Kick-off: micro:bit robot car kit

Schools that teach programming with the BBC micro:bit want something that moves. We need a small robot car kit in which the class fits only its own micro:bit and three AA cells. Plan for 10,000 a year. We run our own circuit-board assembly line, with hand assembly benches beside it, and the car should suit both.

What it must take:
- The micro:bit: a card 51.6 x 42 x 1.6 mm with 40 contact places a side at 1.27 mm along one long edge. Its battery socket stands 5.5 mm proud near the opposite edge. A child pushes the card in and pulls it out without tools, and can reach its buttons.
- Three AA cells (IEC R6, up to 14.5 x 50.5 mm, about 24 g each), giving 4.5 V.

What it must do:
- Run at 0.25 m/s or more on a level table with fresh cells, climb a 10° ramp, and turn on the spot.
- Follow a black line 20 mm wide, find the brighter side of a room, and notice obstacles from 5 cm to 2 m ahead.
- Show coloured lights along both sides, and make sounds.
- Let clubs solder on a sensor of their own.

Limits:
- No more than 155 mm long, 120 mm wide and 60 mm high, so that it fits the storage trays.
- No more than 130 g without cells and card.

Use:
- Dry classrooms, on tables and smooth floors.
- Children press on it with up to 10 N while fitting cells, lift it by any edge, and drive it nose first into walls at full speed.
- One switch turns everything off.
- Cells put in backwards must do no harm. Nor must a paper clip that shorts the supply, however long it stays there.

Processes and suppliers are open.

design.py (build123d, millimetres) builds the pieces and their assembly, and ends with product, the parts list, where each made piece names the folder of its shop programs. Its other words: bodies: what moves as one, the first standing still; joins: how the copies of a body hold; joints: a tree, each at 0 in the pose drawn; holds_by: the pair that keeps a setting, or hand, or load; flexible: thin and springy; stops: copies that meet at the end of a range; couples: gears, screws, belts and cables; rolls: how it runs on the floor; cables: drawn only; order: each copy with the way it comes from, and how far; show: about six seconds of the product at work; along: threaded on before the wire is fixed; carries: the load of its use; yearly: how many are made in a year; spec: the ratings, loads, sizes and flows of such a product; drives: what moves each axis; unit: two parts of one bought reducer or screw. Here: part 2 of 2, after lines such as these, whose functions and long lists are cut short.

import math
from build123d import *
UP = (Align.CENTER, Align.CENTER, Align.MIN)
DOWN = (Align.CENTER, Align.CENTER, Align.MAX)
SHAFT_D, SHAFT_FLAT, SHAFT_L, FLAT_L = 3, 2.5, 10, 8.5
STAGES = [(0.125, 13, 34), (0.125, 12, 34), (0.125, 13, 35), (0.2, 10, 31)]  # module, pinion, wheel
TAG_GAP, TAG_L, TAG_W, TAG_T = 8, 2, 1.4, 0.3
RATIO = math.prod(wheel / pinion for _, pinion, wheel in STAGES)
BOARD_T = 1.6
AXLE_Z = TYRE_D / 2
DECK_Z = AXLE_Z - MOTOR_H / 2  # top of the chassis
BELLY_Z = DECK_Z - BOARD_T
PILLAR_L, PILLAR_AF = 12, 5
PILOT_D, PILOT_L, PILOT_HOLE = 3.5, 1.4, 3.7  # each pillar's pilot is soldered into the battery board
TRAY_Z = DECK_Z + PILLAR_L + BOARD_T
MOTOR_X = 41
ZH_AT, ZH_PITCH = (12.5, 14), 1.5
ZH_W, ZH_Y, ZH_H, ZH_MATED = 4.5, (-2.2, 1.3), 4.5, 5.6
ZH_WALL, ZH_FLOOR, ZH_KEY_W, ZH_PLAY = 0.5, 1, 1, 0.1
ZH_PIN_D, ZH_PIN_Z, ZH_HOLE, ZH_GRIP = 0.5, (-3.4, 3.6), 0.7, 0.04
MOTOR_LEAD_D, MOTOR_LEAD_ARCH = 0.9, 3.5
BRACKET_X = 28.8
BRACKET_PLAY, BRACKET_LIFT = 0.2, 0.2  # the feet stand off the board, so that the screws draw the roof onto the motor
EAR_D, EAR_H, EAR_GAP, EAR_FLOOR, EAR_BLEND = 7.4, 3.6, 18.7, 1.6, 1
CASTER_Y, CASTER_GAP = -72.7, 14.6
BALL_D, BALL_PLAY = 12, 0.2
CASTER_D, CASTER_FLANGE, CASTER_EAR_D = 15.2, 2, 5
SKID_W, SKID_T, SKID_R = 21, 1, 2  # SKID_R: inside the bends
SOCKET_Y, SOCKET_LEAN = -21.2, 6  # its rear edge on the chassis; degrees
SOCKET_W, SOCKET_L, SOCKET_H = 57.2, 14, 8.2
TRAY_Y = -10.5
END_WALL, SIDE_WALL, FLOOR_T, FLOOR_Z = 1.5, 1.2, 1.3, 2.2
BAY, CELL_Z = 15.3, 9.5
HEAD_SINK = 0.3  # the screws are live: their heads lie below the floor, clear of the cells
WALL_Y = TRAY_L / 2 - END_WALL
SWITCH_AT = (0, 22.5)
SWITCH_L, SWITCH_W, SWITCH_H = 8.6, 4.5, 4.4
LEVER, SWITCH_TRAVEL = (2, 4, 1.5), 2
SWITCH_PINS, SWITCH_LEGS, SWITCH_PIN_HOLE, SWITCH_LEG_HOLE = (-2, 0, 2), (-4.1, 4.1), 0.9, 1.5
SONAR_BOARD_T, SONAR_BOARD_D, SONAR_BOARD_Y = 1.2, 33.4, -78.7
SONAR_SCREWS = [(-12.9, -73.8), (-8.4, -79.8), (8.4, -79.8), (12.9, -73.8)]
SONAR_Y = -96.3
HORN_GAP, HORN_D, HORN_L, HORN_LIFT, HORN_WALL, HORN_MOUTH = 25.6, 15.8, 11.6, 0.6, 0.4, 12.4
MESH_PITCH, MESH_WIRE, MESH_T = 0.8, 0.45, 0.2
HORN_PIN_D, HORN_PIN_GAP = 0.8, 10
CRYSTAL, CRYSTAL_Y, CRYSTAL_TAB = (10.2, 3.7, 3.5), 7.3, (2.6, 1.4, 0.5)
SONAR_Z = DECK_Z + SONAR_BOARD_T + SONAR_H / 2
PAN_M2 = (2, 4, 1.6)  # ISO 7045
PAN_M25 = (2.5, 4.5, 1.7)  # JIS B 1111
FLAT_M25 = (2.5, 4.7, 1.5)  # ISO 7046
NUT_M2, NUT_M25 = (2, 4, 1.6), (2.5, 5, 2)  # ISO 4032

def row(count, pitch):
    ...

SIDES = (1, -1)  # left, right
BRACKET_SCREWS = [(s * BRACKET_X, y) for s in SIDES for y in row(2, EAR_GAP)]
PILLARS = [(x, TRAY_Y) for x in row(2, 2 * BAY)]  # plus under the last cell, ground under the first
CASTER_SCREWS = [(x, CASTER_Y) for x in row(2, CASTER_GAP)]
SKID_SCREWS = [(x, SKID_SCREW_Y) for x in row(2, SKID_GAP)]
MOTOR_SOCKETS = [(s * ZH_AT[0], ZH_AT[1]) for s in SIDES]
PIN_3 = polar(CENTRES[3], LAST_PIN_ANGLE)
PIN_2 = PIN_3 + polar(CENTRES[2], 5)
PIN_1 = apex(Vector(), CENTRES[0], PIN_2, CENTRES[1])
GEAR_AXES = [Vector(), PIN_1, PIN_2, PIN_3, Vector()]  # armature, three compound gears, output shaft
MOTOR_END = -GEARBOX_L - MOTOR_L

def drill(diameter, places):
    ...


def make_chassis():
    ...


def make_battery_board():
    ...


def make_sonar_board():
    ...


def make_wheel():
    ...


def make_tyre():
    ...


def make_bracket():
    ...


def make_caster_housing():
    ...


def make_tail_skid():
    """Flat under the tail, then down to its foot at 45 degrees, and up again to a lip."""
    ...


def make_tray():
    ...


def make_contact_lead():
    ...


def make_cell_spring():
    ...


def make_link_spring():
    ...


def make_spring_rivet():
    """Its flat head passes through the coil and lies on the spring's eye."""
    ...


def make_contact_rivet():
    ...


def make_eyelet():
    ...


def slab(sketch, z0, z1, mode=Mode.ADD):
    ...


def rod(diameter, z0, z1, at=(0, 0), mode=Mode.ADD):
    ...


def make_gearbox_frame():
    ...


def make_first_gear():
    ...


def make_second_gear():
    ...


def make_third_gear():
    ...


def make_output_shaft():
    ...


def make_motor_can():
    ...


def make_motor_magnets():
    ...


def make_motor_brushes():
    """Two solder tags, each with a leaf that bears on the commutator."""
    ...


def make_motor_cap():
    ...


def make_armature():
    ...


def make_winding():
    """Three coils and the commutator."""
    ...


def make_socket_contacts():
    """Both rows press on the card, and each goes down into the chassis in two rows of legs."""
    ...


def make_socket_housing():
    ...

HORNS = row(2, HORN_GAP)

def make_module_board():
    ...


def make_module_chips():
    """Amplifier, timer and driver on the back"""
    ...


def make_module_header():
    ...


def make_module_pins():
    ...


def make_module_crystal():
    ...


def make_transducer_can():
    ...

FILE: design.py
def make_transducer_mesh():
    reach = HORN_MOUTH / 2 + 0.2
    wires = row(round(HORN_MOUTH / MESH_PITCH) + 1, MESH_PITCH)
    with BuildPart() as mesh:
        with BuildSketch(Plane.XY.offset(HORN_L - HORN_WALL)):
            Circle(HORN_D / 2 - HORN_WALL)
            with Locations(*[(x, y) for x in wires for y in wires if math.hypot(x, y) < reach]):
                Rectangle(MESH_PITCH - MESH_WIRE, MESH_PITCH - MESH_WIRE, mode=Mode.SUBTRACT)
        extrude(amount=-MESH_T)
    return mesh.part


def make_transducer_base():
    """The base, and the elastic ring that carries the disc"""
    with BuildPart() as base:
        rod(HORN_D - 2 * HORN_WALL, -HORN_LIFT, 2)
        rod(6, 2, 4)
        rod(4, 2, 4, mode=Mode.SUBTRACT)
        drill(HORN_PIN_D, [(x, 0) for x in row(2, HORN_PIN_GAP)])
    return base.part


def make_transducer_resonator():
    """Piezo disc, cone and the two pins"""
    with BuildPart() as resonator:
        with BuildSketch(Plane.XZ):
            Polygon((0, 4), (4, 4), (4, 4.6), (0.5, 4.6), (3.2, 6), (3, 6.1), (0, 4.8), align=None)
        revolve(axis=Axis.Z)
        for x in row(2, HORN_PIN_GAP):
            rod(HORN_PIN_D, -HORN_LIFT - BOARD_T - 1, 4.3, (x, 0))
        with Locations((0, 0, 4.1)):
            Box(HORN_PIN_GAP, 0.2, 0.2, align=UP)
    return resonator.part


# ---------------------------------------------------------------- standard parts


def make_switch_body():
    with BuildPart() as body:
        Box(SWITCH_L, SWITCH_W, SWITCH_H, align=UP)
        with Locations((0, SWITCH_W / 2, SWITCH_H / 2)):
            Box(LEVER[0] + SWITCH_TRAVEL, 2, LEVER[2] + 0.1, mode=Mode.SUBTRACT)
        with Locations(*[(x, 0) for x in SWITCH_PINS]):
            Box(0.6, 0.4, 3, align=DOWN)
        with Locations(*[(x, 0) for x in SWITCH_LEGS]):
            Box(0.3, 1.1, 3, align=DOWN)
    return body.part


def make_switch_lever():
    with BuildPart() as lever:
        with Locations((-SWITCH_TRAVEL / 2, SWITCH_W / 2 - 0.95, SWITCH_H / 2)):
            Box(LEVER[0], LEVER[1] + 0.95, LEVER[2], align=(Align.CENTER, Align.MIN, Align.CENTER))
    return lever.part


def plug_section(play):
    """The plug's shank with its key, which lets it in one way round only."""
    with BuildSketch() as section:
        with Locations((0, sum(ZH_Y) / 2)):
            Rectangle(ZH_W - 2 * ZH_WALL - play, ZH_Y[1] - ZH_Y[0] - 2 * ZH_WALL - play)
        Rectangle(ZH_KEY_W - play, -ZH_Y[0], align=(Align.CENTER, Align.MAX))
    return section.sketch


def make_motor_socket():
    with BuildPart() as socket:
        with Locations((0, sum(ZH_Y) / 2)):
            Box(ZH_W, ZH_Y[1] - ZH_Y[0], ZH_H, align=UP)
        slab(plug_section(0), ZH_FLOOR, ZH_H, Mode.SUBTRACT)
        for x in row(2, ZH_PITCH):
            rod(ZH_PIN_D, *ZH_PIN_Z, (x, 0))
    return socket.part


def make_motor_plug():
    with BuildPart() as plug:
        slab(plug_section(ZH_PLAY), ZH_FLOOR, ZH_H)
        chamfer(plug.faces().sort_by(Axis.Z)[0].edges(), 0.3)
        with Locations((0, sum(ZH_Y) / 2, ZH_H)):
            Box(ZH_W, ZH_Y[1] - ZH_Y[0], ZH_MATED - ZH_H, align=UP)
        for x in row(2, ZH_PITCH):
            rod(ZH_PIN_D - ZH_GRIP, ZH_FLOOR, ZH_PIN_Z[1] + 0.4, (x, 0), Mode.SUBTRACT)
    return plug.part


def cross_recess(head, top):
    with BuildSketch(Plane.XZ) as blade:
        Polygon((-0.3 * head, top), (-0.08 * head, top - 0.3 * head), (0.08 * head, top - 0.3 * head), (0.3 * head, top), align=None)
    for turn in (0, 90):
        extrude(Rot(0, 0, turn) * blade.sketch, 0.07 * head, both=True, mode=Mode.SUBTRACT)


def make_pan_screw(size, length):
    thread, head, height = size
    with BuildPart() as screw:
        Cylinder(head / 2, height, align=UP)
        fillet(screw.edges().sort_by(Axis.Z)[-1], 0.6 * height)
        Cylinder(thread / 2, length, align=DOWN)
        chamfer(screw.edges().sort_by(Axis.Z)[0], 0.12 * thread)
        cross_recess(head, height)
    return screw.part


def make_flat_screw(size, length):
    thread, head, height = size
    cone = (head - thread) / 2
    with BuildPart() as screw:
        with BuildSketch(Plane.XZ):
            Polygon((0, 0), (head / 2, 0), (head / 2, cone - height), (thread / 2, -height), (thread / 2, 0.3 - length), (thread / 2 - 0.3, -length), (0, -length), align=None)
        revolve(axis=Axis.Z)
        cross_recess(head, 0)
    return screw.part


def make_nut(size):
    thread, flats, height = size
    with BuildPart() as nut:
        Cylinder(flats * 0.58, height, align=UP)
        chamfer(nut.edges().filter_by(GeomType.CIRCLE), 0.08 * flats)
        with BuildSketch():
            RegularPolygon(flats / 2, 6, major_radius=False)
        extrude(amount=height, mode=Mode.INTERSECT)
        Hole(thread / 2)
    return nut.part


def make_pillar():
    with BuildPart() as pillar:
        add(make_nut((PAN_M25[0], PILLAR_AF, PILLAR_L)))
        rod(PILOT_D, PILLAR_L, PILLAR_L + PILOT_L)
        chamfer(pillar.edges().sort_by(Axis.Z)[-1], 0.2)
        Hole(PAN_M25[0] / 2)
    return pillar.part


def make_ball():
    with BuildPart() as ball:
        Sphere(BALL_D / 2)
    return ball.part


# ---------------------------------------------------------------- assembly

MOTORS = [Plane((s * MOTOR_X, 0, AXLE_Z), (0, s, 0), (s, 0, 0)).location for s in SIDES]
WHEELS = [place * Pos(0, 0, SHAFT_L) for place in MOTORS]
SOCKET = Location((0, SOCKET_Y, DECK_Z), (-SOCKET_LEAN, 0, 0)) * Pos(0, -SOCKET_L, 0)
SONAR = Plane((0, SONAR_Y, SONAR_Z), (1, 0, 0), (0, -1, 0)).location
TRANSDUCERS = [SONAR * Pos(x, 0, HORN_LIFT) for x in HORNS]
FLAT_HEAD_Z = TRAY_Z + FLOOR_Z - HEAD_SINK


def on_wall(x, end):
    """A contact's place on the rear (1) or front (-1) wall of the tray."""
    return Plane((x, TRAY_Y + end * WALL_Y, TRAY_Z + CELL_Z), (end, 0, 0), (0, -end, 0)).location


def from_below(x, y, z):
    return Location((x, y, z), (180, 0, 0))


if __name__ == "__main__":
    wheel, tyre, bracket, pillar = make_wheel(), make_tyre(), make_bracket(), make_pillar()
    frame, can, magnets, cap, brushes = make_gearbox_frame(), make_motor_can(), make_motor_magnets(), make_motor_cap(), make_motor_brushes()
    armature, winding, shaft = make_armature(), make_winding(), make_output_shaft()
    first, second, third = make_first_gear(), make_second_gear(), make_third_gear()
    lead, spring, rivet = make_contact_lead(), make_cell_spring(), make_contact_rivet()
    motor_socket, motor_plug = make_motor_socket(), make_motor_plug()
    horn, mesh, base, resonator = make_transducer_can(), make_transducer_mesh(), make_transducer_base(), make_transducer_resonator()
    screw_m2, screw_m25, flat_screw = make_pan_screw(PAN_M2, 6), make_pan_screw(PAN_M25, 6), make_flat_screw(FLAT_M25, 8)
    nut_m2, nut_m25 = make_nut(NUT_M2), make_nut(NUT_M25)
    assembly = Compound(children=[
        Location((0, 0, BELLY_Z)) * make_chassis(),  # Chassis board-1
        SOCKET * make_socket_housing(),  # Edge connector-1
        SOCKET * make_socket_contacts(),  # Edge connector contacts-1
        *[place * frame for place in MOTORS],  # Gearbox frame
        *[place * can for place in MOTORS],  # Motor can
        *[place * magnets for place in MOTORS],  # Motor magnets
        *[place * cap for place in MOTORS],  # Motor cap
        *[place * brushes for place in MOTORS],  # Motor brushes
        *[place * armature for place in MOTORS],  # Armature
        *[place * winding for place in MOTORS],  # Armature winding
        *[place * Pos(PIN_1) * first for place in MOTORS],  # First gear
        *[place * Pos(PIN_2) * second for place in MOTORS],  # Second gear
        *[place * Pos(PIN_3) * third for place in MOTORS],  # Third gear
        *[place * shaft for place in MOTORS],  # Output shaft
        *[Location((x, y, DECK_Z)) * motor_socket for x, y in MOTOR_SOCKETS],  # Motor socket
        *[Location((x, y, DECK_Z)) * motor_plug for x, y in MOTOR_SOCKETS],  # Motor plug
        *[Location((s * BRACKET_X, 0, DECK_Z + BRACKET_LIFT), (0, 0, 90 - 90 * s)) * bracket for s in SIDES],  # Motor bracket
        *[from_below(x, y, BELLY_Z) * screw_m2 for x, y in BRACKET_SCREWS],  # Bracket screw
        *[Location((x, y, DECK_Z + BRACKET_LIFT + EAR_FLOOR)) * nut_m2 for x, y in BRACKET_SCREWS],  # Bracket nut
        *[place * wheel for place in WHEELS],  # Wheel
        *[place * tyre for place in WHEELS],  # Tyre
        Location((0, CASTER_Y, BALL_D / 2)) * make_caster_housing(),  # Caster housing-1
        Location((0, CASTER_Y, BALL_D / 2)) * make_ball(),  # Caster ball-1
        *[from_below(x, y, BELLY_Z - CASTER_FLANGE) * screw_m2 for x, y in CASTER_SCREWS],  # Caster screw
        *[Location((x, y, DECK_Z), (0, 0, 30)) * nut_m2 for x, y in CASTER_SCREWS],  # Caster nut
        Location((0, 0, BELLY_Z)) * make_tail_skid(),  # Tail skid-1
        *[from_below(x, y, BELLY_Z - SKID_T) * screw_m2 for x, y in SKID_SCREWS],  # Skid screw
        *[Location((x, y, DECK_Z)) * nut_m2 for x, y in SKID_SCREWS],  # Skid nut
        *[Location((x, y, DECK_Z)) * pillar for x, y in PILLARS],  # Pillar
        *[from_below(x, y, BELLY_Z) * screw_m25 for x, y in PILLARS],  # Pillar screw
        Location((0, 0, TRAY_Z - BOARD_T)) * make_battery_board(),  # Battery board-1
        Location((*SWITCH_AT, TRAY_Z)) * make_switch_body(),  # Power switch-1
        Location((*SWITCH_AT, TRAY_Z)) * make_switch_lever(),  # Power switch lever-1
        Location((0, TRAY_Y, TRAY_Z)) * make_tray(),  # Holder tray-1
        *[on_wall(x, 1) * lead for x in (-BAY, BAY)],  # Contact lead
        *[place * spring for place in (on_wall(0, 1), on_wall(BAY, -1))],  # Cell spring
        on_wall(-BAY, -1) * make_link_spring(),  # Link spring-1
        *[on_wall(x, 1) * rivet for x in (-BAY, BAY)],  # Contact rivet
        on_wall(0, 1) * make_spring_rivet(),  # Spring rivet-1
        on_wall(BAY, -1) * make_spring_rivet(),  # Brass rivet-1
        on_wall(0, -1) * make_eyelet(),  # Contact eyelet-1
        *[Location((x, y, FLAT_HEAD_Z)) * flat_screw for x, y in PILLARS],  # Holder screw
        Location((0, 0, DECK_Z)) * make_sonar_board(),  # Sonar board-1
        *[Location((x, y, DECK_Z + SONAR_BOARD_T)) * screw_m25 for x, y in SONAR_SCREWS],  # Sonar screw
        *[Location((x, y, BELLY_Z - NUT_M25[2]), (0, 0, 30)) * nut_m25 for x, y in SONAR_SCREWS],  # Sonar nut
        SONAR * make_module_board(),  # Ultrasonic module-1
        SONAR * make_module_chips(),  # Ultrasonic chips-1
        SONAR * make_module_header(),  # Ultrasonic header-1
        SONAR * make_module_pins(),  # Ultrasonic pins-1
        SONAR * Pos(0, CRYSTAL_Y) * make_module_crystal(),  # Ultrasonic crystal-1
        *[place * horn for place in TRANSDUCERS],  # Transducer can
        *[place * mesh for place in TRANSDUCERS],  # Transducer mesh
        *[place * base for place in TRANSDUCERS],  # Transducer base
        *[place * resonator for place in TRANSDUCERS],  # Transducer resonator
    ])


def copies(name, count):
    return [f"{name}-{k + 1}" for k in range(count)]


def part_of(unit, material, finish, grams):
    return {"bought": unit, "material": material, "finish": finish, "grams": grams}


def thread(male, z0, z1):
    return {"male": male, "d": 2.5, "pitch": 0.45, "from": [0, 0, z0], "to": [0, 0, z1]}


GEARMOTOR = f"micro metal gear motor N20 with spur gearbox {RATIO:.0f}:1, 6 V, 200 rpm"
CONNECTOR = "edge connector for micro:bit, 2 x 40 ways at 1.27, right angle, 80 solder legs, canted feet"
HOLDER = "battery holder 3 x AA, 58 x 47.6 x 16.7, open, with solder pins, 4.5 V"
MODULE = "ultrasonic distance sensor module HC-SR04, 3 to 5.5 V, 15 mA"
SWITCH = "slide switch SK-12D07, SPDT, side lever, 30 V 0.3 A"
SIDE_NAMES = ("left", "right")
TRAIN = [("armature", "Armature"), ("first gear", "First gear"), ("second gear", "Second gear"), ("third gear", "Third gear"), ("wheel", "Output shaft")]
MOTOR_PARTS = ["Gearbox frame", "Motor can", "Motor magnets", "Motor cap", "Motor brushes", "Armature winding"] + [piece for _, piece in TRAIN]
MODULE_PARTS = [f"Ultrasonic {part}-1" for part in ("module", "chips", "header", "pins", "crystal")] + [
    copy for part in ("can", "mesh", "base", "resonator") for copy in copies(f"Transducer {part}", 2)]
HOLDER_PINS = copies("Contact lead", 2) + copies("Cell spring", 2)
HOLDER_PARTS = ["Holder tray-1", *HOLDER_PINS, "Link spring-1", *copies("Contact rivet", 2), "Spring rivet-1", "Brass rivet-1", "Contact eyelet-1"]
ABOVE, BELOW = [0, 0, 1], [0, 0, -1]
TAG_X = MOTOR_X + MOTOR_END - TAG_L


def motor_lead(s, tag):
    """From a motor's front (-1) or rear (1) tag, in a slack arch, into its plug."""
    x, top = s * (ZH_AT[0] + tag * ZH_PITCH / 2), DECK_Z + ZH_MATED
    return {"d": MOTOR_LEAD_D, "finish": "red plastic" if s == tag else "black plastic", "through": [
        ["chassis", [s * TAG_X, tag * TAG_GAP / 2, AXLE_Z], [-s, 0, 0]],
        ["chassis", [x - s * MOTOR_LEAD_ARCH / 2, tag * TAG_GAP / 2 + MOTOR_LEAD_ARCH, AXLE_Z + MOTOR_LEAD_ARCH / 2], [0, 1, 0.6]],
        ["chassis", [x, ZH_AT[1] - MOTOR_LEAD_ARCH, top + MOTOR_LEAD_ARCH], [0, 1, 0]],
        ["chassis", [x, ZH_AT[1], top], BELOW]]}


product = {
    "name": "Bit:Bot robot car for the micro:bit",
    "yearly": 10000,
    "pieces": {
        "Chassis board": {"folder": "chassis_board", "material": "FR4", "finish": "black mask"},
        "Battery board": {"folder": "battery_board", "material": "FR4", "finish": "black mask"},
        "Sonar board": {"folder": "sonar_board", "material": "FR4", "finish": "black mask"},
        "Wheel": {"folder": "wheel", "material": "ABS", "finish": "#1c1c1e plastic"},
        "Tyre": {"folder": "tyre", "material": "rubber NR", "finish": "black rubber"},
        "Motor bracket": {"folder": "motor_bracket", "material": "ABS", "finish": "white plastic"},
        "Caster housing": {"folder": "caster_housing", "material": "acetal (POM)", "finish": "black plastic"},
        "Tail skid": {"folder": "tail_skid", "material": "aluminium", "finish": "aluminium"},
        "Holder tray": part_of(HOLDER, "PP", "#101012 plastic", 7.5),
        "Cell spring": {**part_of(HOLDER, "spring steel", "nickel", 0.35), "flexible": True},
        "Link spring": {**part_of(HOLDER, "spring steel", "nickel", 0.35), "flexible": True},
        "Contact lead": part_of(HOLDER, "brass", "nickel", 0.05),
        "Contact rivet": part_of(HOLDER, "brass", "nickel", 0.1),
        "Spring rivet": part_of(HOLDER, "brass", "nickel", 0.1),
        "Brass rivet": part_of(HOLDER, "brass", "brass", 0.1),
        "Contact eyelet": part_of(HOLDER, "brass", "nickel", 0.2),
        "Gearbox frame": part_of(GEARMOTOR, "brass", "brass", 2.5),
        "Motor can": part_of(GEARMOTOR, "steel", "zinc steel", 2.2),
        "Motor magnets": part_of(GEARMOTOR, "ferrite", "dark grey paint", 1.1),
        "Motor cap": part_of(GEARMOTOR, "PA6", "black plastic", 0.2),
        "Motor brushes": part_of(GEARMOTOR, "phosphor bronze", "tin", 0.05),
        "Armature": part_of(GEARMOTOR, "steel", "steel", 1.1),
        "Armature winding": part_of(GEARMOTOR, "copper", "copper", 0.8),
        "First gear": part_of(GEARMOTOR, "brass", "brass", 0.12),
        "Second gear": part_of(GEARMOTOR, "steel", "steel", 0.14),
        "Third gear": part_of(GEARMOTOR, "steel", "steel", 0.2),
        "Output shaft": part_of(GEARMOTOR, "steel", "steel", 1.1),
        "Motor socket": part_of("board socket JST B2B-ZR, 2 pins at 1.5, keyed, 1 A", "PA6", "white plastic", 0.07),
        "Motor plug": part_of("plug JST ZHR-2, 2 crimp contacts at 1.5, keyed, 1 A, on the motor's leads", "PA6", "white plastic", 0.05),
        "Edge connector": part_of(CONNECTOR, "PBT-GF30", "#101012 plastic", 6),
        "Edge connector contacts": part_of(CONNECTOR, "phosphor bronze", "gold", 2),
        "Ultrasonic module": part_of(MODULE, "FR4", "#35578c mask", 2.8),
        "Ultrasonic chips": part_of(MODULE, "epoxy", "black plastic", 0.5),
        "Ultrasonic header": part_of(MODULE, "PBT-GF30", "black plastic", 0.1),
        "Ultrasonic pins": part_of(MODULE, "brass", "tin", 0.2),
        "Ultrasonic crystal": part_of(MODULE, "steel", "nickel", 0.5),
        "Transducer can": part_of(MODULE, "aluminium", "aluminium", 0.7),
        "Transducer mesh": part_of(MODULE, "steel", "#202022 paint", 0.2),
        "Transducer base": part_of(MODULE, "PBT-GF30", "white plastic", 0.8),
        "Transducer resonator": part_of(MODULE, "brass", "brass", 0.4),
        "Power switch": part_of(SWITCH, "steel", "zinc steel", 0.37),
        "Power switch lever": part_of(SWITCH, "pom", "black plastic", 0.04),
        "Caster ball": {"bought": "BALL 12"},
        "Pillar": {**part_of("solder-in hexagon standoff M2.5 x 12, tapped through, pilot 3.5 x 1.4, 5 across flats, brass", "brass", "brass", 1.8),
                   "threads": [thread(False, 0, PILLAR_L / 2), thread(False, PILLAR_L + PILOT_L, PILLAR_L / 2)]},
        "Bracket screw": {"bought": "ISO7045 M2x6", "finish": "nickel"},
        "Bracket nut": {"bought": "ISO4032 M2", "finish": "nickel"},
        "Caster screw": {"bought": "ISO7045 M2x6", "finish": "nickel"},
        "Caster nut": {"bought": "ISO4032 M2", "finish": "nickel"},
        "Skid screw": {"bought": "ISO7045 M2x6", "finish": "nickel"},
        "Skid nut": {"bought": "ISO4032 M2", "finish": "nickel"},
        "Pillar screw": {**part_of("pan head screw JIS B 1111 M2.5 x 6, cross recess", "steel", "nickel", 0.4), "threads": [thread(True, 0, -6)]},
        "Sonar screw": {**part_of("pan head screw JIS B 1111 M2.5 x 6, cross recess", "steel", "nickel", 0.4), "threads": [thread(True, 0, -6)]},
        "Sonar nut": {"bought": "ISO4032 M2.5", "finish": "nickel"},
        "Holder screw": {**part_of("countersunk screw ISO 7046 M2.5 x 8, cross recess", "steel", "nickel", 0.35), "threads": [thread(True, -FLAT_M25[2], -8)]},
    },
    "bodies": {
        "chassis": ["Chassis board-1"],
        **{f"{side} {body}": [f"{piece}-{n}" for piece in pieces] for n, side in enumerate(SIDE_NAMES, 1) for body, pieces in (
            ("wheel", ["Output shaft", "Wheel", "Tyre"]), ("third gear", ["Third gear"]), ("second gear", ["Second gear"]),
            ("first gear", ["First gear"]), ("armature", ["Armature", "Armature winding"]))},
        "caster ball": ["Caster ball-1"],
        "switch lever": ["Power switch lever-1"],
    },
    "joins": [
        ["Edge connector contacts-1", "Chassis board-1", "solder"],
        ["Power switch-1", "Battery board-1", "solder"],
        ["Caster ball-1", "Caster housing-1", "snap"],  # it snaps past the lips and then rolls freely behind them
        ["Ultrasonic pins-1", "Sonar board-1", "solder"],
        ["Ultrasonic header-1", "Sonar board-1", "glue"],  # epoxy under it and along the module's foot takes a knock off the pins
        *[[pin, "Battery board-1", "solder"] for pin in HOLDER_PINS],
        *[[pillar, "Battery board-1", "solder"] for pillar in copies("Pillar", 2)],  # so the supply doesn't hang on the holder's screws, which bear on plastic
        *[[socket, "Chassis board-1", "solder"] for socket in copies("Motor socket", 2)],
        *[[f"Motor plug-{n}", f"Motor socket-{n}", "press"] for n in (1, 2)],
        *[[f"Wheel-{n}", f"Output shaft-{n}", "press"] for n in (1, 2)],
        *[[f"Tyre-{n}", f"Wheel-{n}", "press"] for n in (1, 2)],
    ],
    "joints": [
        *[{"name": f"{side} {body}", "type": "hinge", "on": "chassis", "moves": f"{side} {body}", "at": list((place * Pos(axis)).position), "axis": [1, 0, 0]}
          for side, place in zip(SIDE_NAMES, MOTORS) for (body, _), axis in list(zip(TRAIN, GEAR_AXES))[::-1]],
        {"name": "caster", "type": "ball", "on": "chassis", "moves": "caster ball", "at": [0, CASTER_Y, BALL_D / 2], "axis": [1, 0, 0],
         "range": {"tilt": [-180, 180], "lean": [-180, 180]}},  # it rolls without end every way
        {"name": "power", "type": "slide", "on": "chassis", "moves": "switch lever", "at": [*SWITCH_AT, TRAY_Z + SWITCH_H / 2], "axis": [1, 0, 0],
         "range": [0, SWITCH_TRAVEL], "holds_by": ["Power switch-1", "Power switch lever-1"]},
    ],
    "stops": [{"joint": "power", "at": at, "between": ["Power switch lever-1", "Power switch-1"]} for at in (0, SWITCH_TRAVEL)],
    "couples": [
        {"follows": f"{side} {TRAIN[k][0]}", "drive": f"{side} {TRAIN[k + 1][0]}", "ratio": -STAGES[k][2] / STAGES[k][1],
         "between": [f"{TRAIN[k][1]}-{n}", f"{TRAIN[k + 1][1]}-{n}"], "unit": True}
        for n, side in enumerate(SIDE_NAMES, 1) for k in (3, 2, 1, 0)],
    "drives": [{"joint": f"{side} wheel", "by": [f"Gearbox frame-{n}", f"Output shaft-{n}"], "rated": 0.015, "peak": 0.045, "speed": 900}
               for n, side in enumerate(SIDE_NAMES, 1)],
    "rolls": {"along": [0, -1, 0], "wheels": [["left wheel", "Tyre-1"], ["right wheel", "Tyre-2"], ["caster.turn", "Caster ball-1"]]},
    # Rails and circuits
    #   VBAT 4.5 V, 1.25 A: three AA cells and the holder's pins; on the battery board, two MOSFETs back to back in the plus lead, which block reversed cells,
    #     and a resettable fuse in the minus lead (holds 1.25 A, trips at 2.5 A). The right pillar is plus, the left one ground, so every short by a screw passes the fuse.
    #     An SS34 across the pillars on the chassis trips the fuse if the battery unit is screwed on the wrong way round
    #   +3V3 3.3 V, 0.15 A: AP2112K on the chassis, for the micro:bit, the line sensors and the light sensors.
    #   Stop: the slide switch works the MOSFETs, which cut every rail; pull-downs hold the bridge off while the slot is empty.
    #   Motors, 0.3 A each at stall: DRV8833 (0.5 A a bridge, 2 A peak) from pins 0, 8 (left) and 1, 12 (right), by two leads and a keyed 1 A plug each. No brakes or encoders.
    #   Line sensors: LMV393 to pins 11 and 5. Light sensors: 74LVC1G3157, chosen by pin 16, to pin 2. Buzzer: BC817 from pin 14. All by tracks.
    #   Twelve SK6812MINI, 0.45 A at full white: one chain from pin 13 through a 74LV1T34, whose input is pulled down, by tracks along the arms.
    #   Ultrasonic module: VBAT, ground and pin 15 through the sonar board's screws and its header.
    "cables": [motor_lead(s, tag) for s in SIDES for tag in (-1, 1)],
    # The motors come with their leads and plugs on. The nuts and the pillars' screws get a dab of locking lacquer that suits plastics
    "order": [
        {"put": ["Chassis board-1"]},
        {"put": copies("Motor socket", 2), "from": ABOVE, "travel": 10},
        {"put": ["Edge connector-1", "Edge connector contacts-1"], "from": ABOVE, "travel": 15},
        *[{"put": [f"{piece}-{n}" for piece in MOTOR_PARTS], "from": ABOVE, "travel": 20} for n in (1, 2)],
        {"put": copies("Motor bracket", 2), "from": ABOVE, "travel": 20},
        {"put": copies("Bracket nut", 4), "from": ABOVE, "travel": 20},
        {"put": copies("Bracket screw", 4), "from": BELOW, "travel": 15},
        {"put": copies("Motor plug", 2), "from": ABOVE, "travel": 10},
        {"put": ["Caster housing-1"], "from": BELOW, "travel": 15},
        {"put": copies("Caster screw", 2), "from": BELOW, "travel": 25},
        {"put": copies("Caster nut", 2), "from": ABOVE, "travel": 15},
        {"put": ["Caster ball-1"], "from": BELOW, "travel": 15},
        {"put": ["Tail skid-1"], "from": BELOW, "travel": 15},
        {"put": copies("Skid screw", 2), "from": BELOW, "travel": 25},
        {"put": copies("Skid nut", 2), "from": ABOVE, "travel": 15},
        {"group": "battery unit", "steps": [
            {"put": ["Battery board-1"]},
            {"put": copies("Pillar", 2), "from": BELOW, "travel": 10},
            {"put": ["Power switch-1", "Power switch lever-1"], "from": ABOVE, "travel": 10},
            {"put": HOLDER_PARTS, "from": ABOVE, "travel": 15},
            {"put": copies("Holder screw", 2), "from": ABOVE, "travel": 30}]},
        {"put": ["@battery unit"], "from": ABOVE, "travel": 20},
        {"put": copies("Pillar screw", 2), "from": BELOW, "travel": 15},
        *[step for n, (side, s) in enumerate(zip(SIDE_NAMES, SIDES), 1) for step in (
            {"group": f"{side} wheel", "steps": [{"put": [f"Wheel-{n}"]}, {"put": [f"Tyre-{n}"], "from": [-s, 0, 0], "travel": 15}]},
            {"put": [f"@{side} wheel"], "from": [s, 0, 0], "travel": 20})],
        {"group": "sonar", "steps": [{"put": ["Sonar board-1"]}, {"put": MODULE_PARTS, "from": ABOVE, "travel": 10}]},
        {"put": ["@sonar"], "from": ABOVE, "travel": 20},
        *[step for pair in ((2, 3), (1, 4)) for step in (  # the front pair first: an open 5 mm spanner then reaches each nut from the board's edge
            {"put": [f"Sonar screw-{n}" for n in pair], "from": ABOVE, "travel": 30},
            {"put": [f"Sonar nut-{n}" for n in pair], "from": BELOW, "travel": 20})],
    ],
    "show": [
        {"move": {"power": SWITCH_TRAVEL}, "seconds": 0.5},
        {"light": True, "seconds": 0.5},
        {"move": {"roll": 300}, "seconds": 2},
        {"move": {"roll": 150}, "seconds": 1.5},
        {"move": {"roll": 300}, "seconds": 1.5},
    ],
    "carries": [{"on": ["Holder tray-1"], "newtons": 0.7}],  # three alkaline cells
    "spec": {"grams": 112, "volts": 4.5},
}
